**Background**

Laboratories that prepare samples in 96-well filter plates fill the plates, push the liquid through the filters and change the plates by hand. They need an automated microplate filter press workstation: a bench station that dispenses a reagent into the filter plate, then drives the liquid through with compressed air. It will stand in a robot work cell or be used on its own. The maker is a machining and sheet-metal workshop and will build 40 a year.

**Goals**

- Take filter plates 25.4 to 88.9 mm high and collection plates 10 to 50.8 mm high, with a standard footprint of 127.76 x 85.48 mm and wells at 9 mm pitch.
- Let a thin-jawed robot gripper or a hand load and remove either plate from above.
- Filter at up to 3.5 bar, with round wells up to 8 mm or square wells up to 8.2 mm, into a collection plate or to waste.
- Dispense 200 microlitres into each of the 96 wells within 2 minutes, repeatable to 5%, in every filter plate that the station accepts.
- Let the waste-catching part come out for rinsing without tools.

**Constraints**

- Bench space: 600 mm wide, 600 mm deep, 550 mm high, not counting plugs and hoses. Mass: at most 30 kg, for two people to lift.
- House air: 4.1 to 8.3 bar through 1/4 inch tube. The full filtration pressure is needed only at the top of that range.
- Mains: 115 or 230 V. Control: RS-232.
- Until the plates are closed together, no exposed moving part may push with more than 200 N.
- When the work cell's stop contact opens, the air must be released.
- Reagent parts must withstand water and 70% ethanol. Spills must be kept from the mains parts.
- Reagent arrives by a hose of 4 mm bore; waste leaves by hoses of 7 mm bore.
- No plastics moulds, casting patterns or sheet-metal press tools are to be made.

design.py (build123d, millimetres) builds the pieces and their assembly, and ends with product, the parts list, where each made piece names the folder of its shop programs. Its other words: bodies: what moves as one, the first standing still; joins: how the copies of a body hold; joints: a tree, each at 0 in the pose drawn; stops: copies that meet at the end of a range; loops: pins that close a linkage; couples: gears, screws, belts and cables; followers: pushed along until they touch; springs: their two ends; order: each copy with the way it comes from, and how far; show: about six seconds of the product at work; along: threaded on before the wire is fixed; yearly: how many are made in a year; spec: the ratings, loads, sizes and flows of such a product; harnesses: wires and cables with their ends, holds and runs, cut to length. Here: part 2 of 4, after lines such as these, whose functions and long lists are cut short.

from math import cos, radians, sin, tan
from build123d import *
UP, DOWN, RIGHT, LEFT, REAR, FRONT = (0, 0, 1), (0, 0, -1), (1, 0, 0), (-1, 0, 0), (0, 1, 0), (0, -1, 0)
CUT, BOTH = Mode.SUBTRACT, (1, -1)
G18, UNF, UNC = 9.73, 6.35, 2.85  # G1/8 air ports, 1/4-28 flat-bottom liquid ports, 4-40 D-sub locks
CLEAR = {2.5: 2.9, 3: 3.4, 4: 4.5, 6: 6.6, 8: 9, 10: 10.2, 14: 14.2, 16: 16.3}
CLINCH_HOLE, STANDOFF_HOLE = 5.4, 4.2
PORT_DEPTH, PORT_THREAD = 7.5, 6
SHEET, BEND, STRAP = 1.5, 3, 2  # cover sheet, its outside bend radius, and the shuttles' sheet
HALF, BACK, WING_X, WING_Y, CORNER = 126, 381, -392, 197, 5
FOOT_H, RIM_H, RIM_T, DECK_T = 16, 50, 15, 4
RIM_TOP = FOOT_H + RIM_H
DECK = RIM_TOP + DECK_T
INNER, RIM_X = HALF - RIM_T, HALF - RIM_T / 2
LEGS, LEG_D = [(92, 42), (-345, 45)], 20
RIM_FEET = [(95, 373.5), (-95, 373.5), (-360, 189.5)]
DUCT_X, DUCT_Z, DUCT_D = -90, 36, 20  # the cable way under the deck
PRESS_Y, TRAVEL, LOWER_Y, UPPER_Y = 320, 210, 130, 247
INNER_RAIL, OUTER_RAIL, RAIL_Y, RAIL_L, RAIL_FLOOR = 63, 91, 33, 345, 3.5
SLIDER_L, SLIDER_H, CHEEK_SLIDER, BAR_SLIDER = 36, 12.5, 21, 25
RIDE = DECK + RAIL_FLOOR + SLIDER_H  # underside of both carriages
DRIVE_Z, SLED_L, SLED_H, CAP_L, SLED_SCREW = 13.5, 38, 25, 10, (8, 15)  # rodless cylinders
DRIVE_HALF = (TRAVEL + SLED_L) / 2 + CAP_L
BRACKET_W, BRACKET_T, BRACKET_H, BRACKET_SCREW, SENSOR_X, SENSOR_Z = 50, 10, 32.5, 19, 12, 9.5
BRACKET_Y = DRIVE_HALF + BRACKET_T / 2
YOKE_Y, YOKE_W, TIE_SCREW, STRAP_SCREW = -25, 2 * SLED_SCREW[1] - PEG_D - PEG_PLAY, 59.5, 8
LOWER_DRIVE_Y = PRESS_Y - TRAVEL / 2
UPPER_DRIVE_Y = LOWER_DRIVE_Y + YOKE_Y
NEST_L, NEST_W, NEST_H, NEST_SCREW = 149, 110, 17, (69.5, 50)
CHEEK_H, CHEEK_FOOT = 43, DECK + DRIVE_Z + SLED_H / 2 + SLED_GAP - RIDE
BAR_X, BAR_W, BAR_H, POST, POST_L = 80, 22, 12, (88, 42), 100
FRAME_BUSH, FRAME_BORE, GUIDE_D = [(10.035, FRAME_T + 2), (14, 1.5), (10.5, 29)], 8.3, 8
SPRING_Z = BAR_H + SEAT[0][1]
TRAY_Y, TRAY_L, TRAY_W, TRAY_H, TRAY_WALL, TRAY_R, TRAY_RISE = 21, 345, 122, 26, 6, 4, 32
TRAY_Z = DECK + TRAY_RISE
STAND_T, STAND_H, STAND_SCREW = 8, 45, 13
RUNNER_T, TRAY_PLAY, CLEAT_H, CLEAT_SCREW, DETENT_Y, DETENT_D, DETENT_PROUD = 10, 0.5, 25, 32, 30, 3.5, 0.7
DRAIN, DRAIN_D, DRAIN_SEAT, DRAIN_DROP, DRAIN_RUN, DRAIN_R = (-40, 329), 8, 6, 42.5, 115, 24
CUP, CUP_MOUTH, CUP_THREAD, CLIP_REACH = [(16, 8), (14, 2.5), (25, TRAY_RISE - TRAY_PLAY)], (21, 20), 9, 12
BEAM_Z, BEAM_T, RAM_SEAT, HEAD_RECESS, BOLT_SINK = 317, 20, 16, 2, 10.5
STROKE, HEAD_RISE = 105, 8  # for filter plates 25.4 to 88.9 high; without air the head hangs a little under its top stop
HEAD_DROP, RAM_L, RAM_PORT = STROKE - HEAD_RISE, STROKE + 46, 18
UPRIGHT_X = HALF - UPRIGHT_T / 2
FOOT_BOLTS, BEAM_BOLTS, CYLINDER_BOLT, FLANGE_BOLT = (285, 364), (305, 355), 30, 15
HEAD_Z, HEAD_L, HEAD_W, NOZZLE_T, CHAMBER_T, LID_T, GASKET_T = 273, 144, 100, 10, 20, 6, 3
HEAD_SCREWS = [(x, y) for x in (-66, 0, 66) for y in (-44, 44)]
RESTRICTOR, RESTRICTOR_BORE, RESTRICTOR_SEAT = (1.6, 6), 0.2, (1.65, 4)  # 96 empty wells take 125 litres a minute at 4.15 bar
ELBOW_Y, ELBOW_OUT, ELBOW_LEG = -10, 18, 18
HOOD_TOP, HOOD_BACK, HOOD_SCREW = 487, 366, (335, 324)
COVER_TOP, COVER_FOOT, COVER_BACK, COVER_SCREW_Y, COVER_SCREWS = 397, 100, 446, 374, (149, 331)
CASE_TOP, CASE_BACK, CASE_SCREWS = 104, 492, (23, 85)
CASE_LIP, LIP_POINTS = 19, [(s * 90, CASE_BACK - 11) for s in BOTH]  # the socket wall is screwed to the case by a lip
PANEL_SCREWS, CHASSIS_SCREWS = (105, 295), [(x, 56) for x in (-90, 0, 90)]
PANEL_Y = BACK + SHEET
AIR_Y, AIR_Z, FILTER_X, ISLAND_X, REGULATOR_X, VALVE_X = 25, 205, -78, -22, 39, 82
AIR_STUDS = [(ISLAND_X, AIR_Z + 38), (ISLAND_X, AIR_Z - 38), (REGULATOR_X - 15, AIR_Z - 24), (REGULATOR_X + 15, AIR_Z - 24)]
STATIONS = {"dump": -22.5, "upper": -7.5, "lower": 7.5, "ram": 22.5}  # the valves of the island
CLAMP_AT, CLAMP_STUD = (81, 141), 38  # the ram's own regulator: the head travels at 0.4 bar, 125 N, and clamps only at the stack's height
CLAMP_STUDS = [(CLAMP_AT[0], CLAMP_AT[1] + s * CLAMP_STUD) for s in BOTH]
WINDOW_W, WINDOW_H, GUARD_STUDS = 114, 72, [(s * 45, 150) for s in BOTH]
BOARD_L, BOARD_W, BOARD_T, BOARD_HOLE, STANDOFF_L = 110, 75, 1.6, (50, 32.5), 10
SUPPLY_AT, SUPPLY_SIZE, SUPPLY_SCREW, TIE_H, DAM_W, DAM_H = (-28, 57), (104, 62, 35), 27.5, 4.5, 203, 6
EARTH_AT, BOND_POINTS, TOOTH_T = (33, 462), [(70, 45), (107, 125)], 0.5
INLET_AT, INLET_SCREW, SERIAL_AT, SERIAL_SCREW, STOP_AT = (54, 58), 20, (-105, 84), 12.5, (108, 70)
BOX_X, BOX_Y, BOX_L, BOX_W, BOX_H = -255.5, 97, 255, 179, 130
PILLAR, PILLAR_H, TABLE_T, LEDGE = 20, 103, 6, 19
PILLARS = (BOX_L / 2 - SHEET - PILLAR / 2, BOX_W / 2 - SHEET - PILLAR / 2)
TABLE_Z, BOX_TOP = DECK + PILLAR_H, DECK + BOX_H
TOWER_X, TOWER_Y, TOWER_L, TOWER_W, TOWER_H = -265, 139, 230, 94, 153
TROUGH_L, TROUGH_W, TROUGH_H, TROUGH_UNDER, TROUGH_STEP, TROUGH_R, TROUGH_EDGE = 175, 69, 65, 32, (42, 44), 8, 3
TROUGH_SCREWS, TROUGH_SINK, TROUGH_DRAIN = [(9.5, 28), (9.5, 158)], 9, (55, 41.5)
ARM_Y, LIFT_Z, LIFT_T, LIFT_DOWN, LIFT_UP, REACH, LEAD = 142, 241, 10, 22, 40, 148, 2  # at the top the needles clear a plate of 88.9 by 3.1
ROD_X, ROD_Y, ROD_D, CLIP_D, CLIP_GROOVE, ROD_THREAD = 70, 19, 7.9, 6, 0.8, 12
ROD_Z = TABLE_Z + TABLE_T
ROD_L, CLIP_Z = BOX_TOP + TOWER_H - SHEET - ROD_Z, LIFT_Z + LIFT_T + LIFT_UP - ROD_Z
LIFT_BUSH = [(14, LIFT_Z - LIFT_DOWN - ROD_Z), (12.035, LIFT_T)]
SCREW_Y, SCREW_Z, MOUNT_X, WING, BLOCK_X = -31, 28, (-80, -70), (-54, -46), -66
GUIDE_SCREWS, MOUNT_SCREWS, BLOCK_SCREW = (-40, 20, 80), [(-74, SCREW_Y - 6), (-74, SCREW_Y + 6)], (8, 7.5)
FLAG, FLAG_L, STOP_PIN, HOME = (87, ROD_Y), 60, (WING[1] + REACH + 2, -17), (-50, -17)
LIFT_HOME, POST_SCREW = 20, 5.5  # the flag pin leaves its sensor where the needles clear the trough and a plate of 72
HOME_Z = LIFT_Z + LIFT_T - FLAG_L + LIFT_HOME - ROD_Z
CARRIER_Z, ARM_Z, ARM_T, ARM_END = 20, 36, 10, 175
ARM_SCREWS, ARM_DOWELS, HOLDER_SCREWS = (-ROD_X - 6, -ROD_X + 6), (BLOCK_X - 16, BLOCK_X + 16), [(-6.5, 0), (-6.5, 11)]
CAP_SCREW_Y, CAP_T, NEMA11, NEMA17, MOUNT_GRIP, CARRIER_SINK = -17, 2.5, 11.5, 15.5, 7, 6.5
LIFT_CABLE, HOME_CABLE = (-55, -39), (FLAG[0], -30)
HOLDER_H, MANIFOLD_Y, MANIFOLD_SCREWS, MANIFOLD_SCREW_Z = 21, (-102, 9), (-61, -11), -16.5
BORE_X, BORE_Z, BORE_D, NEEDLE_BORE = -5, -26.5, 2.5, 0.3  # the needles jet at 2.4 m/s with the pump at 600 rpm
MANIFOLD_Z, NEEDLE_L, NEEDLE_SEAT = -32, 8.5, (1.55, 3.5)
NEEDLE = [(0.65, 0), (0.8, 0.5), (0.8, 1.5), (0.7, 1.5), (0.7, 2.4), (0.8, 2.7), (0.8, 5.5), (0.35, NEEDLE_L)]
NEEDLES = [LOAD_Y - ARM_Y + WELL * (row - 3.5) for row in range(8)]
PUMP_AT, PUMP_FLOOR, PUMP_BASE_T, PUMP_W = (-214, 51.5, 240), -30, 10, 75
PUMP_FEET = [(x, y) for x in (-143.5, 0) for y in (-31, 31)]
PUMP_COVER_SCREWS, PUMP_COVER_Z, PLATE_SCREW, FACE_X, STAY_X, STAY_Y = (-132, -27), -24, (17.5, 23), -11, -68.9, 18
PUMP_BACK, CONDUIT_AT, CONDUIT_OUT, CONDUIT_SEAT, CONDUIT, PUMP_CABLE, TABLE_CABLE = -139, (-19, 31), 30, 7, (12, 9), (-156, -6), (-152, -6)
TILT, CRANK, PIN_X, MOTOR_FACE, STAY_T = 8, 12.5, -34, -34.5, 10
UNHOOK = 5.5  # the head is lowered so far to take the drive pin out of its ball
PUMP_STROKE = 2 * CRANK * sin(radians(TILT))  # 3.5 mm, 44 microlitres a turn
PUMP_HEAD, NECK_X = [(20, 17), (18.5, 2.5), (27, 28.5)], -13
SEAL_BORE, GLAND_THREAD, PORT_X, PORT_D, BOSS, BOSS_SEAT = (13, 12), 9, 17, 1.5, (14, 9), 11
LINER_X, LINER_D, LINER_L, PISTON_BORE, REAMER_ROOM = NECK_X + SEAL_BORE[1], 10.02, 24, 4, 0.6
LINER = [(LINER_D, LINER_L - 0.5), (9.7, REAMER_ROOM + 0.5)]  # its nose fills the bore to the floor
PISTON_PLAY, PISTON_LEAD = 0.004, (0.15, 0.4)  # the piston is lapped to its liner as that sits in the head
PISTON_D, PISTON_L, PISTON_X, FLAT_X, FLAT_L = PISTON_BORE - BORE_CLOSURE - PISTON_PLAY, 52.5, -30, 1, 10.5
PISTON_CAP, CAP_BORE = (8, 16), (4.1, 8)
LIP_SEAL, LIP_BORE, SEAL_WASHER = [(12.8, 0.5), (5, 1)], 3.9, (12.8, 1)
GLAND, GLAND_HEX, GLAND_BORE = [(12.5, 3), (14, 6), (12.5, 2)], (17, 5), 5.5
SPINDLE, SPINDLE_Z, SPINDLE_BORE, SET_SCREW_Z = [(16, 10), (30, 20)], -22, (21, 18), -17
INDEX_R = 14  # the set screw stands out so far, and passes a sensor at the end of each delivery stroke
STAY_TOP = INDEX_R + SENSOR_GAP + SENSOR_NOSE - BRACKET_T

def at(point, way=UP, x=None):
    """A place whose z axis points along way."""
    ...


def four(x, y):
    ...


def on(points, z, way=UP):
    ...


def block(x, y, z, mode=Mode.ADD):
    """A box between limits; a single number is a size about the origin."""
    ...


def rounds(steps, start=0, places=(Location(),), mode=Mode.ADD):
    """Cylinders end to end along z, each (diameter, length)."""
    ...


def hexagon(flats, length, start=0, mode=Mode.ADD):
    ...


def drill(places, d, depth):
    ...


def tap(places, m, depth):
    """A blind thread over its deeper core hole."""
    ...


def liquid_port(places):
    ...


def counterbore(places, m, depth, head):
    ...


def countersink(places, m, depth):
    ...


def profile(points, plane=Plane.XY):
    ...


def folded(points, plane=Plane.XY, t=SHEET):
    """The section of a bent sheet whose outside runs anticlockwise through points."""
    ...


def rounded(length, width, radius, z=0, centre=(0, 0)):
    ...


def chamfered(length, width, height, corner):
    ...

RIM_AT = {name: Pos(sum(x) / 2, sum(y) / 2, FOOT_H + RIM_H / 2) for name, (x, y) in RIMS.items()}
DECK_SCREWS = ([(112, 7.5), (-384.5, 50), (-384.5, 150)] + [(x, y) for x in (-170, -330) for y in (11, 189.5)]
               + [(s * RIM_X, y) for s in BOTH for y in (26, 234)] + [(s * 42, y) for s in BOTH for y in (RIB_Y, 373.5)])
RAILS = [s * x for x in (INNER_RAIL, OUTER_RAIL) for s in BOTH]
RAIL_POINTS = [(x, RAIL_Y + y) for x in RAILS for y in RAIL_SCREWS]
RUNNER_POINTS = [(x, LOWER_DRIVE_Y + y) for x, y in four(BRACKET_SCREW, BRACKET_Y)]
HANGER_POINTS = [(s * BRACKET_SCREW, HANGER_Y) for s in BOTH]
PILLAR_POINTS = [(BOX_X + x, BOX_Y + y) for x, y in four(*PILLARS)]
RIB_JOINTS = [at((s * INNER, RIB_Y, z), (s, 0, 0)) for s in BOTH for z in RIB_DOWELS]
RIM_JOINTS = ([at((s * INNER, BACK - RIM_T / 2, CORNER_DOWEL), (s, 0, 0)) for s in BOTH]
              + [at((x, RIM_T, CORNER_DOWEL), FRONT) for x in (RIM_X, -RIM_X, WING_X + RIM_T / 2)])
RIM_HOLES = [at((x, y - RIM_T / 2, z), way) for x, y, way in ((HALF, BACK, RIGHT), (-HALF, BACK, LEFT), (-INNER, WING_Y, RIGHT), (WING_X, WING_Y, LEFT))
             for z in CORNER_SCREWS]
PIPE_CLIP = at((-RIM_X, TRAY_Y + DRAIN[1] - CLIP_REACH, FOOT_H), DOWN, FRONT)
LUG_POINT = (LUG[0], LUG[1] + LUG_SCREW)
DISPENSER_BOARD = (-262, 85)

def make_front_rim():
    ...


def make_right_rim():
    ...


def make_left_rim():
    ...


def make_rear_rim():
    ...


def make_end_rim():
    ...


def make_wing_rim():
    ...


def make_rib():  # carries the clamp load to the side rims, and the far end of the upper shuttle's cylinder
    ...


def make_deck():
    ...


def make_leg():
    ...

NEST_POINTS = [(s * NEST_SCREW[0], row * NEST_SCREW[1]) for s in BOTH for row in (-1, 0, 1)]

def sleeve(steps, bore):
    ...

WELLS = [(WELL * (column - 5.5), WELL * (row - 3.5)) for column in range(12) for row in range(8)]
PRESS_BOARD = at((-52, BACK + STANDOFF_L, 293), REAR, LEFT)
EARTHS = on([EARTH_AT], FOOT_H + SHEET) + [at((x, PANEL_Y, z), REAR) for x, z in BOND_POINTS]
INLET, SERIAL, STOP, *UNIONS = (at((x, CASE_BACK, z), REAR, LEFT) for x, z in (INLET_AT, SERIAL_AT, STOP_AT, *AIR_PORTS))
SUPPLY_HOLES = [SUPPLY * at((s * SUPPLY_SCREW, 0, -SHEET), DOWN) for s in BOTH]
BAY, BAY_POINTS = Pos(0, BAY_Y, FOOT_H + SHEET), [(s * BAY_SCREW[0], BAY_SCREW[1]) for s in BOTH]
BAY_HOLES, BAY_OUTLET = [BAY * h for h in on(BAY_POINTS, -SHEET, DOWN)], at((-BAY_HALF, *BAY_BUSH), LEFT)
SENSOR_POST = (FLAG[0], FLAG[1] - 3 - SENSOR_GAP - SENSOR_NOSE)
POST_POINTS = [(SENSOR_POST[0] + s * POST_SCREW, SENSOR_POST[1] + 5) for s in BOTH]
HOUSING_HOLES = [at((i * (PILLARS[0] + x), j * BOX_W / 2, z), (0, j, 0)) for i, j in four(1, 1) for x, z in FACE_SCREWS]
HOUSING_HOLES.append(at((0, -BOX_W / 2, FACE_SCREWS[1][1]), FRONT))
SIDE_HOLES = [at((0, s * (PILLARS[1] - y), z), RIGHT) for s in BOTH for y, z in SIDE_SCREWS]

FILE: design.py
def make_trough():
    wall, shelf = TROUGH_STEP
    section = [(0, 0), (LEDGE, 0), (LEDGE, TROUGH_UNDER, TROUGH_R), (TROUGH_W, TROUGH_UNDER, TROUGH_EDGE), (TROUGH_W, TROUGH_H),
               (wall, TROUGH_H), (wall, shelf, TROUGH_R), (0, shelf)]
    outlet = [at((TROUGH_DRAIN[0], TROUGH_L, TROUGH_DRAIN[1]), REAR)]
    with BuildPart() as p:
        extrude(profile(section, Plane.XZ), TROUGH_L, REAR)
        extrude(rounded(20, TROUGH_L - 20, 7, 38, (TROUGH_DRAIN[0], TROUGH_L / 2 - 5)), TROUGH_H, mode=CUT)
        counterbore(on(TROUGH_SCREWS, shelf), 4, shelf, TROUGH_SINK)
        tap(outlet, G18, 8)
        drill(outlet, 6, 17)
    return p.part


# Arm drive
def make_guide_rod():
    with BuildPart() as p:
        rounds([(ROD_D, CLIP_Z), (CLIP_D, CLIP_GROOVE), (ROD_D, ROD_L - CLIP_Z - CLIP_GROOVE)])
        tap(on([(0, 0)], ROD_L) + on([(0, 0)], 0, DOWN), 4, ROD_THREAD)
    return p.part


def make_lift_bush():
    return sleeve(LIFT_BUSH, GUIDE_D)


def make_lift_plate():
    plan = [(MOUNT_X[0], -46), (-40, -46, 4), (-40, -26, 7), (109, -26, 4), (109, 29, 4), (-92, 29, 4), (-92, -8, 4), (MOUNT_X[0], -8, 7)]
    with BuildPart() as p:
        extrude(profile(plan), LIFT_T, UP)
        for points, d in (([(s * ROD_X, ROD_Y) for s in BOTH], 12), ([(0, ROD_Y)], 10), ([FLAG], 5.98), ([STOP_PIN], 3.98),
                          ([HOME], 5), ([(x, 0) for x in GUIDE_SCREWS], 3), (MOUNT_SCREWS, CLEAR[3])):
            drill(on(points, LIFT_T), d, LIFT_T)
    return p.part


def make_sensor_post():
    with BuildPart() as p:
        block(20, (0, 10), (0, HOME_Z + 5))
        drill([at((0, 0, HOME_Z), FRONT)], 5, 10)
        tap(on([(s * POST_SCREW, 5) for s in BOTH], 0, DOWN), 4, 7.5)
    return p.part


def make_motor_mount():  # NEMA 11
    thick = MOUNT_X[1] - MOUNT_X[0]
    with BuildPart() as p:
        block((0, thick), 31, (LIFT_T - SCREW_Z, 16))
        drill([at((0, 0, 0), LEFT)], 22.25, 2.5)
        drill([at((0, 0, 0), LEFT)], 7, thick)
        counterbore([at((thick, y, z), RIGHT) for y, z in four(NEMA11, NEMA11)], 2.5, thick, thick - MOUNT_GRIP)
        tap(on([(x - MOUNT_X[0], y - SCREW_Y) for x, y in MOUNT_SCREWS], LIFT_T - SCREW_Z, DOWN), 3, 7)
    return p.part


def make_carrier():
    height, (near, far) = ARM_Z - CARRIER_Z, (x - BLOCK_X for x in WING)
    with BuildPart() as p:
        extrude(profile([(-20, -12), (near, -12, 3), (near, SCREW_Y - 9), (far, SCREW_Y - 9), (far, 12), (-20, 12)]), height, UP)
        counterbore(on(four(*BLOCK_SCREW), height), 3, height, CARRIER_SINK)
        tap(on([(x - BLOCK_X, 0) for x in ARM_SCREWS], height), 3, 7.5)
        drill(on([(x - BLOCK_X, 0) for x in ARM_DOWELS], height), 2.98, height)
        drill([at((far, SCREW_Y, SCREW_Z - CARRIER_Z), RIGHT)], 10, far - near)
    return p.part


def make_arm():
    w, tail = ARM_T / 2, ARM_DOWELS[0] - 4 - ARM_END
    with BuildPart() as p:
        extrude(profile([(tail, -w), (0, -w), (0, 16), (-13, 16), (-13, w, 3), (tail, w)]), ARM_T, UP)
        drill(on([(x - ARM_END, 0) for x in ARM_SCREWS], ARM_T), CLEAR[3], ARM_T)
        drill(on([(x - ARM_END, 0) for x in ARM_DOWELS], ARM_T), 3.02, ARM_T)
        counterbore(on(HOLDER_SCREWS, ARM_T), 3, ARM_T, 3.5)
    return p.part


def make_holder():
    with BuildPart() as p:
        extrude(profile([(-68, -HOLDER_H), (16, -HOLDER_H), (16, 0), (-5, 0), (-5, -6, 3), (-68, -6)], Plane.YZ), 13, LEFT)
        extrude(profile([(-68, -HOLDER_H), (-3, -HOLDER_H), (-3, -12, 3), (-68, -12)], Plane.YZ), 7, LEFT, mode=CUT)
        tap(on(HOLDER_SCREWS, 0), 3, 7)
        drill([at((-7, y, MANIFOLD_SCREW_Z), RIGHT) for y in MANIFOLD_SCREWS], 3, 6)
    return p.part


MANIFOLD_PORTS = [at((BORE_X, MANIFOLD_Y[0], BORE_Z), FRONT), at((BORE_X, MANIFOLD_Y[1], BORE_Z), REAR)]


def make_manifold():  # pitch 9: one needle for each row of the plate
    (near, far), shoulder = MANIFOLD_Y, -HOLDER_H
    side = [(near, MANIFOLD_Z), (far, MANIFOLD_Z), (far, shoulder), (-6.5, shoulder, 3), (-6.5, -12.2), (-68, -12.2), (-68, shoulder, 3),
            (near, shoulder)]
    seats = on([(BORE_X, y) for y in NEEDLES], MANIFOLD_Z, DOWN)
    with BuildPart() as p:
        extrude(profile(side, Plane.YZ), 7, LEFT)
        block((-10, 0), MANIFOLD_Y, (MANIFOLD_Z, shoulder))
        drill([at((0, y, MANIFOLD_SCREW_Z), RIGHT) for y in MANIFOLD_SCREWS], CLEAR[3], 7)
        drill(MANIFOLD_PORTS[:1], BORE_D, MANIFOLD_Y[1] - MANIFOLD_Y[0])
        liquid_port(MANIFOLD_PORTS)
        drill(seats, *NEEDLE_SEAT)
        drill(seats, 0.8, BORE_Z - MANIFOLD_Z)
    return p.part


def make_needle():
    with BuildPart() as p:
        revolve(profile([(NEEDLE_BORE / 2, 0), *NEEDLE, (NEEDLE_BORE / 2, NEEDLE_L)], Plane.XZ))
    return p.part


# Pump
PUMP_COVER = [(-5, 42), (-5, 73, BEND), (-44, 98, BEND), (PUMP_BACK, 98, BEND), (PUMP_BACK, PUMP_FLOOR)]
CONDUIT_PORT = at((PUMP_BACK, *CONDUIT_AT), LEFT, DOWN)
AXIS = at((0, 0, 0), RIGHT, UP)  # z along the piston
DRIVE = Pos(PIN_X - PUMP_STROKE / 2, 0, 0) * Rot(0, TILT, 0) * AXIS  # z along the spindle, x through its ball
INDEX = at((STAY_TOP, 0, SET_SCREW_Z), RIGHT, UP)  # on top of the motor stay, z along the index sensor
INDEX_POINTS = [(MOTOR_FACE + STAY_T / 2 - SET_SCREW_Z, s * POST_SCREW) for s in BOTH]
STAY_POINTS = [(x, s * STAY_Y) for x in (FACE_X, STAY_X) for s in BOTH]
PLATE_HOLES = [at((0, s * PLATE_SCREW[0], PLATE_SCREW[1]), RIGHT) for s in BOTH]


def make_pump_base():
    with BuildPart() as p:
        block((-149, 5.5), PUMP_W + 2, (-PUMP_BASE_T, 0))
        for x in PUMP_COVER_SCREWS:
            block((x - 5, x + 5), PUMP_W - 2 * SHEET, (0, 10))
            tap([at((x, s * (PUMP_W / 2 - SHEET), PUMP_COVER_Z - PUMP_FLOOR), (0, s, 0)) for s in BOTH], 3, 7.5)
        drill(on(PUMP_FEET, 0), CLEAR[4], PUMP_BASE_T)
        countersink(on(STAY_POINTS, -PUMP_BASE_T, DOWN), 4, PUMP_BASE_T)
    return p.part


def make_pump_face():
    with BuildPart() as p:
        block(8, PUMP_W - 4, (PUMP_FLOOR, 46))
        with BuildSketch(Plane.YZ), Locations((0, -UNHOOK / 2)):
            SlotCenterToCenter(UNHOOK, 22, rotation=90)
        extrude(amount=4, both=True, mode=CUT)
        drill([Pos(4, 0, 0) * h for h in PLATE_HOLES], 3, 8)
        tap(on([(0, s * STAY_Y) for s in BOTH], PUMP_FLOOR, DOWN), 4, 7.5)
    return p.part


def make_head_plate():
    with BuildPart() as p:
        block((-7, 0), 50, (-17, 37))
        drill([AXIS], 20, 7)
        drill(PLATE_HOLES, CLEAR[3], 7)
    return p.part


def make_motor_stay():  # NEMA 17; its slanted foot sets the stroke
    floor = DRIVE.inverse() * Pos(STAY_X, 0, PUMP_FLOOR)
    with BuildPart() as p:
        block((-45, STAY_TOP), 50, (MOTOR_FACE, MOTOR_FACE + STAY_T))
        split(bisect_by=Plane(floor))
        drill(on([(0, 0)], MOTOR_FACE, DOWN), 22.25, STAY_T)
        drill(on(four(NEMA17, NEMA17), MOTOR_FACE, DOWN), CLEAR[3], STAY_T)
        tap([floor * h for h in on([(0, s * STAY_Y) for s in BOTH], 0, DOWN)], 4, 7.5)
        tap([INDEX * h for h in on(INDEX_POINTS, 0)], 3, 7.5)
    return p.part


def make_index_bracket():
    with BuildPart() as p:
        block((MOTOR_FACE - SET_SCREW_Z, 7.5), 20, (0, BRACKET_T))
        drill(on([(0, 0)], BRACKET_T), 5, BRACKET_T)
        drill(on(INDEX_POINTS, BRACKET_T), CLEAR[3], BRACKET_T)
    return p.part


def make_pump_cover():
    with BuildPart() as p:
        extrude(folded(PUMP_COVER, Plane.XZ), PUMP_W / 2, both=True)
        drill([CONDUIT_PORT], CLEAR[16], SHEET)
    return p.part


def make_pump_cover_wall():
    with BuildPart() as p:
        extrude(profile([(PUMP_COVER[0][0], PUMP_FLOOR)] + PUMP_COVER[1:], Plane.XZ) - folded(PUMP_COVER, Plane.XZ), SHEET / 2, both=True)
        drill([at((x, SHEET / 2, PUMP_COVER_Z), REAR) for x in PUMP_COVER_SCREWS], CLEAR[3], SHEET)
    return p.part


def make_pump_head():
    ports = [at((0, 0, PORT_X), way) for way in (REAR, FRONT, LEFT)]  # the third, for a gland wash, stays blind
    mouth = on([(0, 0)], NECK_X, DOWN)
    with BuildPart() as p:
        rounds(PUMP_HEAD, NECK_X)
        chamfer(p.edges().sort_by(Axis.Z)[-1], 1)
        drill(mouth, 14, GLAND_THREAD)
        drill(mouth, *SEAL_BORE)
        drill(mouth, 10, SEAL_BORE[1] + LINER_L)
        drill(mouth, 9.8, SEAL_BORE[1] + LINER_L + REAMER_ROOM)
        rounds([BOSS], BOSS_SEAT, ports, CUT)
        rounds([(PORT_D, BOSS_SEAT)], 0, ports[:2], CUT)
    return p.part


def make_port_boss():
    with BuildPart() as p:
        add(sleeve([BOSS], PORT_D))
        liquid_port(on([(0, 0)], BOSS[1]))
    return p.part


def liner_ports():
    rounds([(GLAND_BORE, 1.5)], mode=CUT)
    with Locations((0, 0, 2)):
        Cone(PISTON_BORE / 2 + 0.3, PISTON_BORE / 2 - 0.3, 1, mode=CUT)
    rounds([(PORT_D, 12)], -6, [at((0, 0, PORT_X - LINER_X), REAR)], CUT)


def make_liner():  # shrunk into the head
    with BuildPart() as p:
        add(sleeve(LINER, PISTON_BORE))
        liner_ports()
    return p.part


PISTON = [(PISTON_D / 2, 0), (PISTON_D / 2, PISTON_L - PISTON_LEAD[1]), (PISTON_D / 2 - PISTON_LEAD[0], PISTON_L)]


def make_piston():  # the flat opens the inlet and the outlet in turn
    with BuildPart() as p:
        revolve(profile([(0, 0), *PISTON, (0, PISTON_L)], Plane.YZ))
        block((FLAT_X, 3), 5, (PISTON_L - FLAT_L, PISTON_L), CUT)
    return p.part


def make_piston_cap():
    with BuildPart() as p:
        rounds([PISTON_CAP], -4)
        drill(on([(0, 0)], PISTON_CAP[1] - 4), *CAP_BORE)
        drill([at((4, 0, 0), RIGHT)], 2.98, 8)
    return p.part


def make_lip_seal():
    return sleeve(LIP_SEAL, LIP_BORE)


def make_seal_washer():
    return sleeve([SEAL_WASHER], CLEAR[4])


def make_gland_nut():
    with BuildPart() as p:
        rounds(GLAND)
        hexagon(*GLAND_HEX, sum(length for _, length in GLAND))
        rounds([(GLAND_BORE, 20)], mode=CUT)
    return p.part


def make_spindle():
    with BuildPart() as p:
        rounds(SPINDLE, SPINDLE_Z)
        drill(on([(0, 0)], SPINDLE_Z + 30), *SPINDLE_BORE)
        drill(on([(0, 0)], SPINDLE_Z, DOWN), 5, 12)
        rounds([(9.98, 16)], 0, [at((0, 0, 0), RIGHT)], CUT)
        rounds([(4, 9)], 0, [at((0, 0, SET_SCREW_Z), RIGHT)], CUT)
    return p.part


def screw(name):
    standard, size = name.split()
    m, length = map(float, size[1:].split("x"))
    with BuildPart() as p:
        rounds([(m, length)], -length)
        top = {"ISO4762": m, "ISO7380": 0.55 * m}.get(standard, 0)
        if standard == "ISO4762":
            rounds([({2.5: 4.5}.get(m, 1.5 * m + 1), m)])
        elif standard == "ISO7380":
            Cone(0.95 * m, 0.5 * m, top, align=(Align.CENTER, Align.CENTER, Align.MIN))
        elif standard == "ISO10642":
            Cone(m / 2, 1.12 * m, 0.62 * m, align=(Align.CENTER, Align.CENTER, Align.MAX))
        hexagon(0.6 * m, 0.4 * m, top - 0.4 * m, CUT)
    return p.part


def pin(d, length):
    with BuildPart() as p:
        rounds([(d, length)])
    return p.part


def fitting(below, flats, height, above=(), bore=0):
    """A hexagon on z = 0 with round steps below and above it: nuts, nipples, barbs, sensors."""
    with BuildPart() as p:
        hexagon(flats, height)
        rounds(below, -sum(length for _, length in below))
        rounds(above, height)
        if bore:
            rounds([(bore, 80)], -40, mode=CUT)
    return p.part


def union(tube):
    return fitting([(14, 20)], 17, 4, [(12, 6)], tube)


def make_drain_fitting():
    with BuildPart() as p:
        add(fitting([(G18, 8)], 14, DRAIN_SEAT, [(11, 3)]))
        hexagon(14, 12, DRAIN_SEAT + 3)
        rounds([(DRAIN_D - 2, 8 + DRAIN_SEAT), (DRAIN_D, 15)], -8, mode=CUT)
    return p.part


def make_foot():
    with BuildPart() as p:
        Cone(10, 12, FOOT_H, align=(Align.CENTER, Align.CENTER, Align.MIN))
        counterbore(on([(0, 0)], 0, DOWN), 4, FOOT_H, 9.5)
    return p.part


def make_post():
    with BuildPart() as p:
        rounds([(6, 11), (GUIDE_D - 0.05, POST_L), (13, 5.5)], -11)
        hexagon(4, 3, POST_L + 2.5, CUT)
    return p.part


def make_shuttle_cylinder():
    cap = DRIVE_HALF - CAP_L
    with BuildPart() as p:
        rounds([(10, 16), (16, CAP_L), (12, 2 * cap), (16, CAP_L), (10, 16)], -DRIVE_HALF - 16, [at((0, 0, 0), REAR)])
        rounds([(8, 20)], 0, [at((0, s * (cap + CAP_L / 2), 0), RIGHT) for s in BOTH])
    return p.part


def make_sled():
    with BuildPart() as p:
        block(30, SLED_L, SLED_H)
        drill([at((0, SLED_L / 2, 0), REAR)], 12.1, SLED_L)
        drill(on(four(*SLED_SCREW), SLED_H / 2), 3, 5)
    return p.part


def make_press_cylinder():
    with BuildPart() as p:
        chamfered(77, 77, RAM_L, 3)
        drill(on(four(CYLINDER_BOLT, CYLINDER_BOLT), 0, DOWN), 8, 18)
        rounds([(20.1, 15), (36.1, STROKE + 10)], mode=CUT)  # its inside
        drill(on([(-27, 0), (27, 0)], 0, DOWN), 10.1, RAM_L - 10)
        for z in (RAM_PORT, RAM_L - RAM_PORT):  # elbows with speed restrictors
            block((38, 56), 14, (z - 7, z + 7))
        block((-43, -38), 6, (RAM_PORT, RAM_L - RAM_PORT))  # position sensor
    return p.part


def make_press_rod():
    with BuildPart() as p:
        extrude(rounded(72, 26, 8), 12)
        rounds([(20, STROKE + 19), (36, 10)], 12)
        rounds([(10, 140)], 12, on([(-27, 0), (27, 0)], 0))
        drill(on([(s * FLANGE_BOLT, 0) for s in BOTH], 0, DOWN), 6, 12)
    return p.part


ELBOW_WAY = Vector(DOWN).rotate(Axis.X, 58)  # swivelled back so that its hose clears an empty filter frame


def make_head_elbow():
    knee = [at((0, 0, ELBOW_OUT), RIGHT)]
    with BuildPart() as p:
        add(fitting([(G18, 6)], 12, 5, [(10, ELBOW_OUT - 5)]))
        rounds([(11, 13), (13, ELBOW_LEG - 9), (10, 2)], -6, knee)
        rounds([(4.5, ELBOW_OUT + 6)], -6, mode=CUT)
        rounds([(4, ELBOW_LEG)], 0, knee, CUT)
    return p.part


def air_ports(width, sides=BOTH):
    drill([at((s * width / 2, 0, 0), (s, 0, 0)) for s in sides], G18, 8)


def make_air_filter():
    with BuildPart() as p:
        block(40, 40, 26)
        rounds([(10, 8), (32, 52)], -73)
        block((-38, -20), 14, 14)
        air_ports(40, [1])
    return p.part


def make_valve_island():
    with BuildPart() as p:
        block(60, (-AIR_Y, 10), 56)
        block(20, (-AIR_Y, 3 - AIR_Y), 90)
        for x in STATIONS.values():
            block((x - 7, x + 7), (10, 30), 64)
        air_ports(60)
        drill([at((x - ISLAND_X, -AIR_Y, z - AIR_Z), FRONT) for x, z in AIR_STUDS[:2]], CLEAR[4], 3)
    return p.part


def make_regulator():
    with BuildPart() as p:
        block(50, 2 * AIR_Y, (-14, 72))
        block(50, (-AIR_Y, 3 - AIR_Y), (-32, 0))
        air_ports(50)
        drill([at((x - REGULATOR_X, -AIR_Y, z - AIR_Z), FRONT) for x, z in AIR_STUDS[2:]], CLEAR[4], 3)
    return p.part


def make_clamp_regulator():
    with BuildPart() as p:
        block(30, (0, 36), 58)
        block(20, (0, 3), 90)
        drill([at((0, 0, s * CLAMP_STUD), FRONT) for s in BOTH], CLEAR[4], 3)
    return p.part


def make_process_valve():
    with BuildPart() as p:
        block(24, 28, (-16, 48))
        block((12, 30), 14, 14)
        block((-7, 30), 14, (-30, -16))  # elbow on the vent
        air_ports(24, [-1])
    return p.part


def make_power_supply():
    with BuildPart() as p:
        block(*SUPPLY_SIZE[:2], (0, SUPPLY_SIZE[2]))
        drill(on([(s * SUPPLY_SCREW, 0) for s in BOTH], 0, DOWN), 3, 4)
    return p.part


def make_mains_inlet():  # IEC C14
    with BuildPart() as p:
        block(48, 52, (-4 - SHEET, -SHEET))
        block(27, 47, (-28, 2))
        block(23, (-21, -5), (-13, 2), CUT)
        for x, y in ((-7, -15), (7, -15), (0, -11)):
            block((x - 1, x + 1), (y - 2, y + 2), (-13, -1))
        block(18, (9, 21), (2, 5))
        drill(on([(s * INLET_SCREW, 0) for s in BOTH], -SHEET), CLEAR[3], 4)
    return p.part


def make_serial_socket():
    with BuildPart() as p:
        block(31, 12.5, (-4 - SHEET, -SHEET))
        extrude(rounded(17, 9, 2, -12), 17)
        drill(on([(s * SERIAL_SCREW, 0) for s in BOTH], -SHEET), UNC, 4)
    return p.part


def make_jack_post():
    with BuildPart() as p:
        add(fitting([(UNC, 6)], 5, 4.8))
        drill(on([(0, 0)], 4.8), UNC, 4)
    return p.part


def make_nipple():  # its halves swivel, so that the units line up once both are tight
    with BuildPart() as p:
        add(fitting([(G18, 6)], 12, 2.8, [(11, 0.4), (G18, 8.8)]))
        hexagon(12, 2.8, 3.2)
        rounds([(5, 18)], -6, mode=CUT)
    return p.part


def make_detent():
    with BuildPart() as p:
        rounds([(6, 14)], -14 - DETENT_PROUD)
        drill(on([(0, 0)], 0), DETENT_D + 0.1, 5)
    return p.part


def make_detent_ball():
    with BuildPart() as p, Locations((0, 0, DETENT_PROUD - DETENT_D / 2)):
        Sphere(DETENT_D / 2)
    return p.part


def make_conduit_elbow():
    knee = [at((0, 0, CONDUIT_OUT), RIGHT)]
    with BuildPart() as p:
        add(fitting([(16, 8)], 18, 4, [(17.5, CONDUIT_OUT + 5)]))
        fillet(p.edges().sort_by(Axis.Z)[-1], 3)
        rounds([(15, CONDUIT_SEAT + 5)], 0, knee)
        rounds([(12, CONDUIT_OUT + 13)], -8, mode=CUT)
        rounds([(CONDUIT[1], CONDUIT_SEAT), (CONDUIT[0] - 0.8, 5)], 0, knee, CUT)  # the socket squeezes the conduit
    return p.part


MOTOR_THREAD = {3: 4.5, 2.5: 3.5}


def motor(size, length, spacing, m, shaft):
    with BuildPart() as p:
        extrude(rounded(size, size, 4, -length), length)
        rounds([(22, 2)])
        drill(on(four(spacing, spacing), 0), m, MOTOR_THREAD[m])
        drill(on([(0, 0)], 2), shaft + 0.1, 22)
    return p.part


def rotor(d, length, flat=False):
    with BuildPart() as p:
        rounds([(d, length + 20)], -20)
        if flat:
            block((2, 3), d, (8, length), CUT)
    return p.part


def make_guide_rail():
    with BuildPart() as p:
        block((-90, 105), 9, (0, 6.5))
        for s in BOTH:
            block((-90, 105), (s * 3.7, s * 4.5), (3.5, 5), CUT)
        counterbore(on([(x, 0) for x in range(-80, 101, 20)], 6.5), 3, 6.5, 3.5)
    return p.part


def make_guide_block():
    with BuildPart() as p:
        block(40, 20, (2, 10))
        block(40, 9.06, (2, 6.6), CUT)
        for s in BOTH:
            block(40, (s * 3.75, s * 5), (3.53, 4.97))
        drill(on(four(*BLOCK_SCREW), 10), 3, 3)
    return p.part


def make_clinch_nut():
    with BuildPart() as p:
        rounds([(CLINCH_HOLE, 0.9), (7.9, 2)], -0.9)
        drill(on([(0, 0)], 2), 4, 2.9)
    return p.part


def make_bearing_ball():
    with BuildPart() as p:
        Sphere(3.9)
        block(8, 8, 6, Mode.INTERSECT)
        Cylinder(1.52, 6, mode=CUT)
    return p.part


def make_bearing_ring():
    with BuildPart() as p:
        Cylinder(5, 4)
        Sphere(3.93, mode=CUT)
    return p.part


def p_clip(outside, bore, rise):
    with BuildPart() as p:
        extrude(rounded(20, 10, 4, 0, (-4, 0)), 1)
        rounds([(outside, 10)], -5, [at((-CLIP_REACH, 0, rise), REAR)])
        rounds([(bore, 10)], -5, [at((-CLIP_REACH, 0, rise), REAR)], CUT)
        drill(on([(0, 0)], 1), CLEAR[3], 1)
    return p.part


def grommet(plate, hole=DUCT_D):
    return Pos(0, 0, -plate - 2) * sleeve([(hole + 1.6, 2), (hole, plate), (hole + 3, 2)], hole - 4)


def make_tie_mount():
    with BuildPart() as p:
        block(19, 19, (0, 1.5))
        block(9, 6, (0, TIE_H))
        block(4.5, 6, (1.5, 3.2), CUT)
    return p.part


def hose(points, outside=10, bore=7):
    """A hose that rounds the corners between points as widely as it can."""
    points = [Vector(p) for p in points]
    with BuildPart() as p:
        with BuildLine() as path:
            end = points[0]
            for a, b, c in zip(points, points[1:], points[2:]):
                leg = min((b - end).length - 1, (c - b).length / 2)
                straight = Line(end, b - (b - a).normalized() * leg)
                end = TangentArc(straight @ 1, b + (c - b).normalized() * leg, tangent=b - a) @ 1
            Line(end, points[-1])
        with BuildSketch(Plane(points[0], z_dir=points[1] - points[0])):
            Circle(outside / 2)
            Circle(bore / 2, mode=CUT)
        sweep(path=path.wire())
    return p.part


CONDUIT_FOOT = (PUMP_CABLE[0] - PUMP_BACK + CONDUIT_OUT, PUMP_CABLE[1] - CONDUIT_AT[0])
CONDUIT_PATH = [(0, 0, 0), (0, 0, -22), (*CONDUIT_FOOT, -47), (*CONDUIT_FOOT, -72)]


def make_conduit():  # takes the pump's leads down into the housing
    return hose(CONDUIT_PATH, *CONDUIT)


def make_trough_hose():  # its loop stays below the trough's outlet; its free end leads to a waste bottle
    return hose([(0, 0, 0), (0, 32, 0), (-22, 62, -8), (-22, 78, -50), (-18, 46, -86), (-17, 0, -80), (-17, -40, -96), (-17, -64, -138),
                 (-22, -100, -134), (-29, -100, -94), (-29, -86, -56), (-29, -48, -40), (-29, -14, -70), (-32, 10, -118), (-50, 36, -166),
                 (-85, 62, -213), (-145, 80, -214)])


def make_waste_hose():  # stowed on the tray; for use it is taken out and pushed onto the drain pipe
    return hose([(-83, -25, 132), (-48, -16, 148), (-18, -10, 108), (-20, -6, 46), (-46, 18, 22), (-56, 66, 10), (-46, 118, 0), (0, 142, -4),
                 (48, 112, -2), (54, 50, 5), (34, -3, 4.9), (-12, -3, 4.9), (-36, 36, 4), (-42, 84, -10), (-22, 135, -23.7), (26, 135, -23.7),
                 (38, 90, -10), (14, 56, -2)])


# Places
LOWER, UPPER = Pos(0, LOWER_Y, RIDE), Pos(0, UPPER_Y, RIDE)
DRIVES = [Pos(0, LOWER_DRIVE_Y, DECK + DRIVE_Z), Pos(0, UPPER_DRIVE_Y, RIM_TOP - DRIVE_Z) * Rot(0, 180, 0)]
DRIVE_ENDS = [(drive, s) for drive in DRIVES for s in (-1, 1)]
HEAD, BEAM = Pos(0, PRESS_Y, HEAD_Z), Pos(0, PRESS_Y, BEAM_Z)
LID, RAM_FOOT = HEAD * Pos(0, 0, NOZZLE_T + CHAMBER_T), BEAM * Pos(0, 0, RAM_SEAT)
ELBOW = HEAD * at((HEAD_L / 2, ELBOW_Y, NOZZLE_T + CHAMBER_T / 2), RIGHT, ELBOW_WAY)
AIR, CLAMP = Pos(0, PANEL_Y + AIR_Y, AIR_Z), Pos(CLAMP_AT[0], PANEL_Y, CLAMP_AT[1])
TRAY, RUNNER = Pos(0, TRAY_Y, TRAY_Z), Pos(0, TRAY_Y, DECK + BRACKET_H)
DETENT, SUMP = RUNNER * Pos(0, DETENT_Y, RUNNER_T), Pos(DRAIN[0], TRAY_Y + DRAIN[1], DECK - CUP[0][1] - CUP[1][1])
BOX, LIFT, PUMP = Pos(BOX_X, BOX_Y, DECK), Pos(TOWER_X, ARM_Y, LIFT_Z), Pos(*PUMP_AT)
TABLE, ROOF = Pos(TOWER_X, ARM_Y, TABLE_Z), Pos(TOWER_X, ARM_Y, BOX_TOP + TOWER_H)
TROUGH = BOX * Pos(BOX_L / 2 - LEDGE, -BOX_W / 2, PILLAR_H + TABLE_T)
TROUGH_OUTLET = TROUGH * Pos(TROUGH_DRAIN[0], TROUGH_L, TROUGH_DRAIN[1])
WRIST = LIFT * Pos(ARM_END, 0, ARM_Z)
REACH_MOTOR = LIFT * at((MOUNT_X[0], SCREW_Y, SCREW_Z), RIGHT)
PUMP_PORTS = [PUMP * at((PORT_X, 0, 0), way) * Pos(0, 0, BOSS_SEAT) for way in (FRONT, REAR, DOWN)]
BOARDS = [Pos(*DISPENSER_BOARD, RIM_TOP + STANDOFF_L), PRESS_BOARD]
CONDUIT_TOP = PUMP * Pos(PUMP_BACK - CONDUIT_OUT, CONDUIT_AT[0], CONDUIT_AT[1] - CONDUIT_SEAT)
PUMP_COVER_HOLES = [PUMP * at((x, s * PUMP_W / 2, PUMP_COVER_Z), (0, s, 0), RIGHT) for x in PUMP_COVER_SCREWS for s in BOTH]
BONDED = ([at((x, PANEL_Y, z), REAR) for x, z in CHASSIS_SCREWS]  # screws whose toothed washers cut through the paint
          + [at((s * (HALF + SHEET), COVER_SCREW_Y, z), (s, 0, 0)) for s in BOTH for z in CASE_SCREWS + COVER_SCREWS])
FERRULE = [(5, 3), (UNF, PORT_DEPTH - 2)]  # the fitting's head stands 1 clear when its ferrule seats
TIES = {  # x runs along the bundle
    "upper panel": at((-112, PANEL_Y, 225), REAR, UP), "lower panel": at((-112, PANEL_Y, 140), REAR, UP),
    "front rim": at((-INNER, 95, DUCT_Z), RIGHT, REAR), "rear rim": at((-INNER, 220, DUCT_Z), RIGHT, REAR),
    "front deck": at((38, 130, DECK), UP, REAR), "rear deck": at((38, 290, DECK), UP, REAR),
    "right panel": at((40, PANEL_Y, 315), REAR, RIGHT), "beam": at((-52, 368, BEAM_Z + BEAM_T), UP, REAR),
    "lift": LIFT * at((0, -16, 0), DOWN, RIGHT), "table": TABLE * at((0, -35, TABLE_T), UP, RIGHT),
    "top panel": at((72, PANEL_Y, 326), REAR, RIGHT), "side panel": at((112, PANEL_Y, 235), REAR, UP),
}
PLACES = {
    "Leg": on(LEGS, FOOT_H),
    "Foot": on(LEGS + RIM_FEET, 0),
    "Rib dowel": [h * Pos(0, 0, -11) for h in RIB_JOINTS],
    "Rim dowel": [h * Pos(0, 0, -11) for h in RIM_JOINTS],
    "Bracket nut": on(HANGER_POINTS, RIM_TOP - BRACKET_H, DOWN),
    "Rail": [Pos(x, RAIL_Y, DECK) for x in RAILS],
    "Slider": [c * Pos(x, y, -SLIDER_H) for c, spread in ((LOWER, (INNER_RAIL, CHEEK_SLIDER)), (UPPER, (OUTER_RAIL, BAR_SLIDER))) for x, y in four(*spread)],
    "Cheek": [LOWER * Rot(0, 0, a) * Pos(INNER_RAIL, 0) for a in (0, 180)],
    "Carriage bar": [UPPER * Rot(0, 0, a) * Pos(OUTER_RAIL, 0) for a in (0, 180)],
    "Shuttle cylinder": DRIVES,
    "Sled": [drive * Pos(0, y - LOWER_DRIVE_Y) for drive, y in zip(DRIVES, (LOWER_Y, UPPER_Y))],
    "Drive bracket": [drive * Pos(0, s * BRACKET_Y, -DRIVE_Z) for drive, s in DRIVE_ENDS[:3]],
    "Cylinder nut": [drive * at((0, s * (DRIVE_HALF + BRACKET_T), 0), (0, s, 0)) for drive, s in DRIVE_ENDS],
    "Sensor": [drive * at((SENSOR_X, s * (DRIVE_HALF + BRACKET_T), SENSOR_Z), (0, s, 0)) for drive, s in DRIVE_ENDS]
    + [TABLE * at((*SENSOR_POST, TABLE_T + HOME_Z), FRONT, RIGHT), LIFT * at((*HOME, 0), DOWN), PUMP * DRIVE * INDEX * Pos(0, 0, BRACKET_T)],
    "Post": [UPPER * h for h in on(four(*POST), BAR_H)],
    "Spring seat": [UPPER * h for h in on(four(*POST), BAR_H)],
    "Spring": [UPPER * h for h in on(four(*POST), SPRING_Z)],
    "Frame bush": [UPPER * h for h in on(four(*POST), BAR_H + POST_L, DOWN)],
    "Restrictor": [HEAD * h for h in on(WELLS, NOZZLE_T - RESTRICTOR_SEAT[1])],
    "Nipple": [AIR * at((x, 0, 0), RIGHT) for x in (FILTER_X + 20, ISLAND_X + 30, REGULATOR_X + 25)],
    "Stud": [at((x, BACK, z), REAR) for x, z in AIR_STUDS + CLAMP_STUDS + GUARD_STUDS],
    "Stud nut": [at((x, PANEL_Y + grip, z), REAR) for grip, studs in ((3, AIR_STUDS + CLAMP_STUDS), (SHEET, GUARD_STUDS)) for x, z in studs],

    "Vent union": UNIONS[1:],
    "Air inlet nut": [place * at((0, 0, -SHEET), DOWN) for place in UNIONS],
    "Panel nut": on([(DRAIN[0], TRAY_Y + DRAIN[1])], RIM_TOP, DOWN) + [place * at((0, 0, -SHEET), DOWN) for place in (STOP, PUMP * CONDUIT_PORT)],
    "Jack post": [SERIAL * Pos(s * SERIAL_SCREW, 0) for s in BOTH],
    "Earth stud": [place * Pos(0, 0, -SHEET) for place in EARTHS],
    "Toothed washer": EARTHS + BAY_HOLES,
    "Earth nut": [place * Pos(0, 0, TOOTH_T + 0.8) for place in EARTHS],
    "Bonding washer": BONDED,
    "Flange nut": [INLET * at((s * INLET_SCREW, 0, -SHEET - 4), DOWN) for s in BOTH],
    "Cable bush": [TABLE * h for h in on([LIFT_CABLE, HOME_CABLE], TABLE_T)] + [PUMP * Pos(*TABLE_CABLE, ROD_Z - PUMP_AT[2])],
    "Standoff": [b * h for b in BOARDS for h in on(four(*BOARD_HOLE), -STANDOFF_L)],
    "Rear cover side": [Pos(x, HOOD_BACK, COVER_FOOT) for x in (HALF, -HALF - SHEET)],
    "Right pillar": [BOX * Rot(0, 0, a) * Pos(PILLARS[0], -PILLARS[1]) for a in (0, 180)],
    "Left pillar": [BOX * Rot(0, 0, a) * Pos(-PILLARS[0], -PILLARS[1]) for a in (0, 180)],
    "Clinch nut": [PUMP * h for h in on(PUMP_FEET, PUMP_FLOOR - PUMP_BASE_T - SHEET, DOWN)]
    + [ROOF * h for h in on([(s * ROD_X, CAP_SCREW_Y) for s in BOTH], -SHEET, DOWN)]
    + on(LIP_POINTS, CASE_TOP - 2 * SHEET, DOWN) + [BAY * h for h in on(BAY_POINTS, SHEET)],
    "Tower cap": [ROOF * Pos(s * ROD_X, 0) for s in BOTH],
    "Guide rod": [TABLE * Pos(s * ROD_X, ROD_Y, TABLE_T) for s in BOTH],
    "Stop clip": [TABLE * Pos(s * ROD_X, ROD_Y, TABLE_T + CLIP_Z) for s in BOTH],
    "Lift bush": [LIFT * Pos(s * ROD_X, ROD_Y, -LIFT_BUSH[0][1]) for s in BOTH],
    "Lead nut": [LIFT * at((0, ROD_Y, 0), DOWN), LIFT * at((WING[0], SCREW_Y, SCREW_Z), LEFT)],
    "Arm dowel": [LIFT * Pos(x, 0, CARRIER_Z) for x in ARM_DOWELS],
    "Needle": [WRIST * h for h in on([(BORE_X, y) for y in NEEDLES], MANIFOLD_Z + NEEDLE_SEAT[1], DOWN)],
    "Tube nut": [PUMP_PORTS[1] * Pos(0, 0, BOSS[1] + 1), WRIST * MANIFOLD_PORTS[0] * Pos(0, 0, 1)],
    "Port boss": PUMP_PORTS,
    "Lip seal": [PUMP * at((LINER_X - 0.5, 0, 0), RIGHT), PUMP * at((LINER_X - 1.5, 0, 0), LEFT)],
    "Pump cover wall": [PUMP * Pos(0, s * (PUMP_W - SHEET) / 2) for s in BOTH],
    "Tie mount": list(TIES.values()),
}
SCREWS = {
    "Deck screw": ("ISO10642 M3x10", on(DECK_SCREWS, DECK)),
    "Rim screw": ("ISO10642 M4x25", RIM_HOLES),
    "Leg screw": ("ISO10642 M4x12", on(LEGS, DECK)),
    "Foot screw": ("ISO4762 M4x16", on(LEGS + RIM_FEET, 9.5, DOWN)),
    "Rail screw": ("ISO10642 M3x8", on(RAIL_POINTS, DECK + RAIL_FLOOR)),
    "Slider screw": ("ISO7380 M3x16", [p * at((0, 0, 2), DOWN) for p in PLACES["Slider"]]),
    "Bracket screw": ("ISO4762 M4x45", on(HANGER_POINTS, DECK) + on(RUNNER_POINTS, RIM_TOP, DOWN)),
    "Drive peg": ("ISO4762 M3x4", [sled * h for sled in PLACES["Sled"] for h in on(four(*SLED_SCREW), SLED_H / 2)]),
    "Tie screw": ("ISO7380 M3x8", [LOWER * h for h in on(four(TIE_SCREW, STRAP_SCREW), CHEEK_FOOT + STRAP)]),
    "Yoke screw": ("ISO7380 M3x8", [UPPER * at((x, YOKE_Y + y, BAR_H / 2), (-x, 0, 0)) for x, y in four(BAR_X - STRAP, STRAP_SCREW)]),
    "Nest screw": ("ISO4762 M3x16", [LOWER * h for h in on(NEST_POINTS, CHEEK_H + NEST_H - 7.5)]),
    "Stand screw": ("ISO4762 M4x16", [at((0, TRAY_Y, DECK + STAND_SCREW), FRONT)]),
    "Cleat screw": ("ISO4762 M4x35", [TRAY * at((s * CLEAT_SCREW, STAND_T + BRACKET_T / 2, -CLEAT_H), DOWN) for s in BOTH]),
    "Clip screw": ("ISO7380 M3x6", [PIPE_CLIP * Pos(0, 0, 1)]),
    "Upright bolt": ("ISO4762 M6x65", on([(s * RIM_X, y) for s in BOTH for y in FOOT_BOLTS], FOOT_H, DOWN)),
    "Beam bolt": ("ISO4762 M8x35", on([(s * UPRIGHT_X, y) for s in BOTH for y in BEAM_BOLTS], BEAM_Z + BEAM_T)),
    "Cylinder bolt": ("ISO4762 M8x20", [BEAM * h for h in on(four(CYLINDER_BOLT, CYLINDER_BOLT), BOLT_SINK, DOWN)]),
    "Flange screw": ("ISO10642 M6x16", [LID * h for h in on([(s * FLANGE_BOLT, 0) for s in BOTH], 0, DOWN)]),
    "Head screw": ("ISO10642 M4x35", [HEAD * h for h in on(HEAD_SCREWS, 0, DOWN)]),
    "Panel screw": ("ISO7380 M4x10", [at((s * UPRIGHT_X, PANEL_Y, z), REAR) for s in BOTH for z in PANEL_SCREWS]),
    "Chassis screw": ("ISO7380 M3x8", [place * Pos(0, 0, TOOTH_T) for place in BONDED[:3]]),
    "Case screw": ("ISO7380 M4x8", on(LIP_POINTS, CASE_TOP) + [place * Pos(0, 0, TOOTH_T) for place in BAY_HOLES]),
    "Inlet screw": ("ISO7380 M3x10", [INLET * Pos(s * INLET_SCREW, 0) for s in BOTH]),
    "Supply screw": ("ISO7380 M3x5", SUPPLY_HOLES),
    "Board screw": ("ISO7380 M3x6", [b * h for b in BOARDS for h in on(four(*BOARD_HOLE), BOARD_T)]),
    "Hood screw": ("ISO7380 M3x8", [at((s * HALF, *HOOD_SCREW), (s, 0, 0)) for s in BOTH]),
    "Cover screw": ("ISO7380 M3x8", [place * Pos(0, 0, TOOTH_T) for place in BONDED[3:]]),
    "Pillar screw": ("ISO4762 M4x12", on(PILLAR_POINTS + [LUG_POINT], RIM_TOP, DOWN)),
    "Table screw": ("ISO10642 M4x16", on(PILLAR_POINTS, ROD_Z)),
    "Housing screw": ("ISO7380 M3x8", [BOX * h for h in HOUSING_HOLES]),
    "Side screw": ("ISO7380 M3x8", [BOX * Pos(BOX_L / 2, 0) * h for h in SIDE_HOLES]),
    "Trough screw": ("ISO4762 M4x40", [TROUGH * h for h in on(TROUGH_SCREWS, TROUGH_STEP[1] - TROUGH_SINK)]),
    "Rod screw": ("ISO4762 M4x16", [TABLE * h for h in on([(s * ROD_X, ROD_Y) for s in BOTH], 0, DOWN)]),
    "Post screw": ("ISO4762 M4x12", [TABLE * h for h in on(POST_POINTS, 0, DOWN)]),
    "Lift motor screw": ("ISO4762 M3x10", [TABLE * Pos(0, ROD_Y) * h for h in on(four(NEMA17, NEMA17), TABLE_T)]),
    "Guide screw": ("ISO4762 M3x10", [LIFT * h for h in on([(x, 0) for x in GUIDE_SCREWS], LIFT_T + 3)]),
    "Mount screw": ("ISO4762 M3x16", [LIFT * h for h in on(MOUNT_SCREWS, 0, DOWN)]),
    "Reach motor screw": ("ISO4762 M2.5x10", [REACH_MOTOR * h for h in on(four(NEMA11, NEMA11), MOUNT_GRIP)]),
    "Carrier screw": ("ISO4762 M3x12", [LIFT * Pos(BLOCK_X, 0) * h for h in on(four(*BLOCK_SCREW), ARM_Z - CARRIER_SINK)]),
    "Arm screw": ("ISO4762 M3x16", [LIFT * h for h in on([(x, 0) for x in ARM_SCREWS], ARM_Z + ARM_T)]),
    "Holder screw": ("ISO4762 M3x12", [WRIST * h for h in on(HOLDER_SCREWS, ARM_T - 3.5)]),
    "Manifold screw": ("ISO7380 M3x12", [WRIST * at((0, y, MANIFOLD_SCREW_Z), RIGHT) for y in MANIFOLD_SCREWS]),
    "Cap screw": ("ISO7380 M4x12", [cap * h for cap in PLACES["Tower cap"] for h in on([(0, ROD_Y), (0, CAP_SCREW_Y)], CAP_T)]),
    "Pump screw": ("ISO4762 M4x16", [PUMP * h for h in on(PUMP_FEET, PUMP_FLOOR)]),
    "Stay screw": ("ISO10642 M4x16", [PUMP * h for h in on(STAY_POINTS, PUMP_FLOOR - PUMP_BASE_T, DOWN)]),
    "Pump motor screw": ("ISO4762 M3x14", [PUMP * DRIVE * h for h in on(four(NEMA17, NEMA17), MOTOR_FACE + STAY_T)]),
    "Set screw": ("ISO4026 M4x12", [PUMP * DRIVE * at((INDEX_R, 0, SET_SCREW_Z), RIGHT)]),  # on the shaft's flat; its thread locker is not drawn
    "Index screw": ("ISO4762 M3x16", [PUMP * DRIVE * INDEX * h for h in on(INDEX_POINTS, BRACKET_T)]),
    "Plate screw": ("ISO4762 M3x12", [PUMP * h for h in PLATE_HOLES]),
    "Pump cover screw": ("ISO7380 M3x8", PUMP_COVER_HOLES[:3] + [PUMP_COVER_HOLES[3] * Pos(0, 0, 1)]),
}
PLACES |= {name: places for name, (_, places) in SCREWS.items()}


def copies(name, piece=None):
    piece = piece or screw(SCREWS[name][0])
    return [place * piece for place in PLACES[name]]


if __name__ == "__main__":
    assembly = Compound(children=[
        Pos(0, 0, RIM_TOP) * make_deck(),  # Deck-1
        RIM_AT["front"] * make_front_rim(),  # Front rim-1
        RIM_AT["right"] * make_right_rim(),  # Right rim-1
        RIM_AT["left"] * make_left_rim(),  # Left rim-1
        RIM_AT["rear"] * make_rear_rim(),  # Rear rim-1
        RIM_AT["end"] * make_end_rim(),  # End rim-1
        RIM_AT["wing"] * make_wing_rim(),  # Wing rim-1
        RIM_AT["rib"] * make_rib(),  # Rib-1
        *copies("Rib dowel", pin(6, 20)),  # Rib dowel
        *copies("Rim dowel", pin(6, 20)),  # Rim dowel
        *copies("Leg", make_leg()),  # Leg
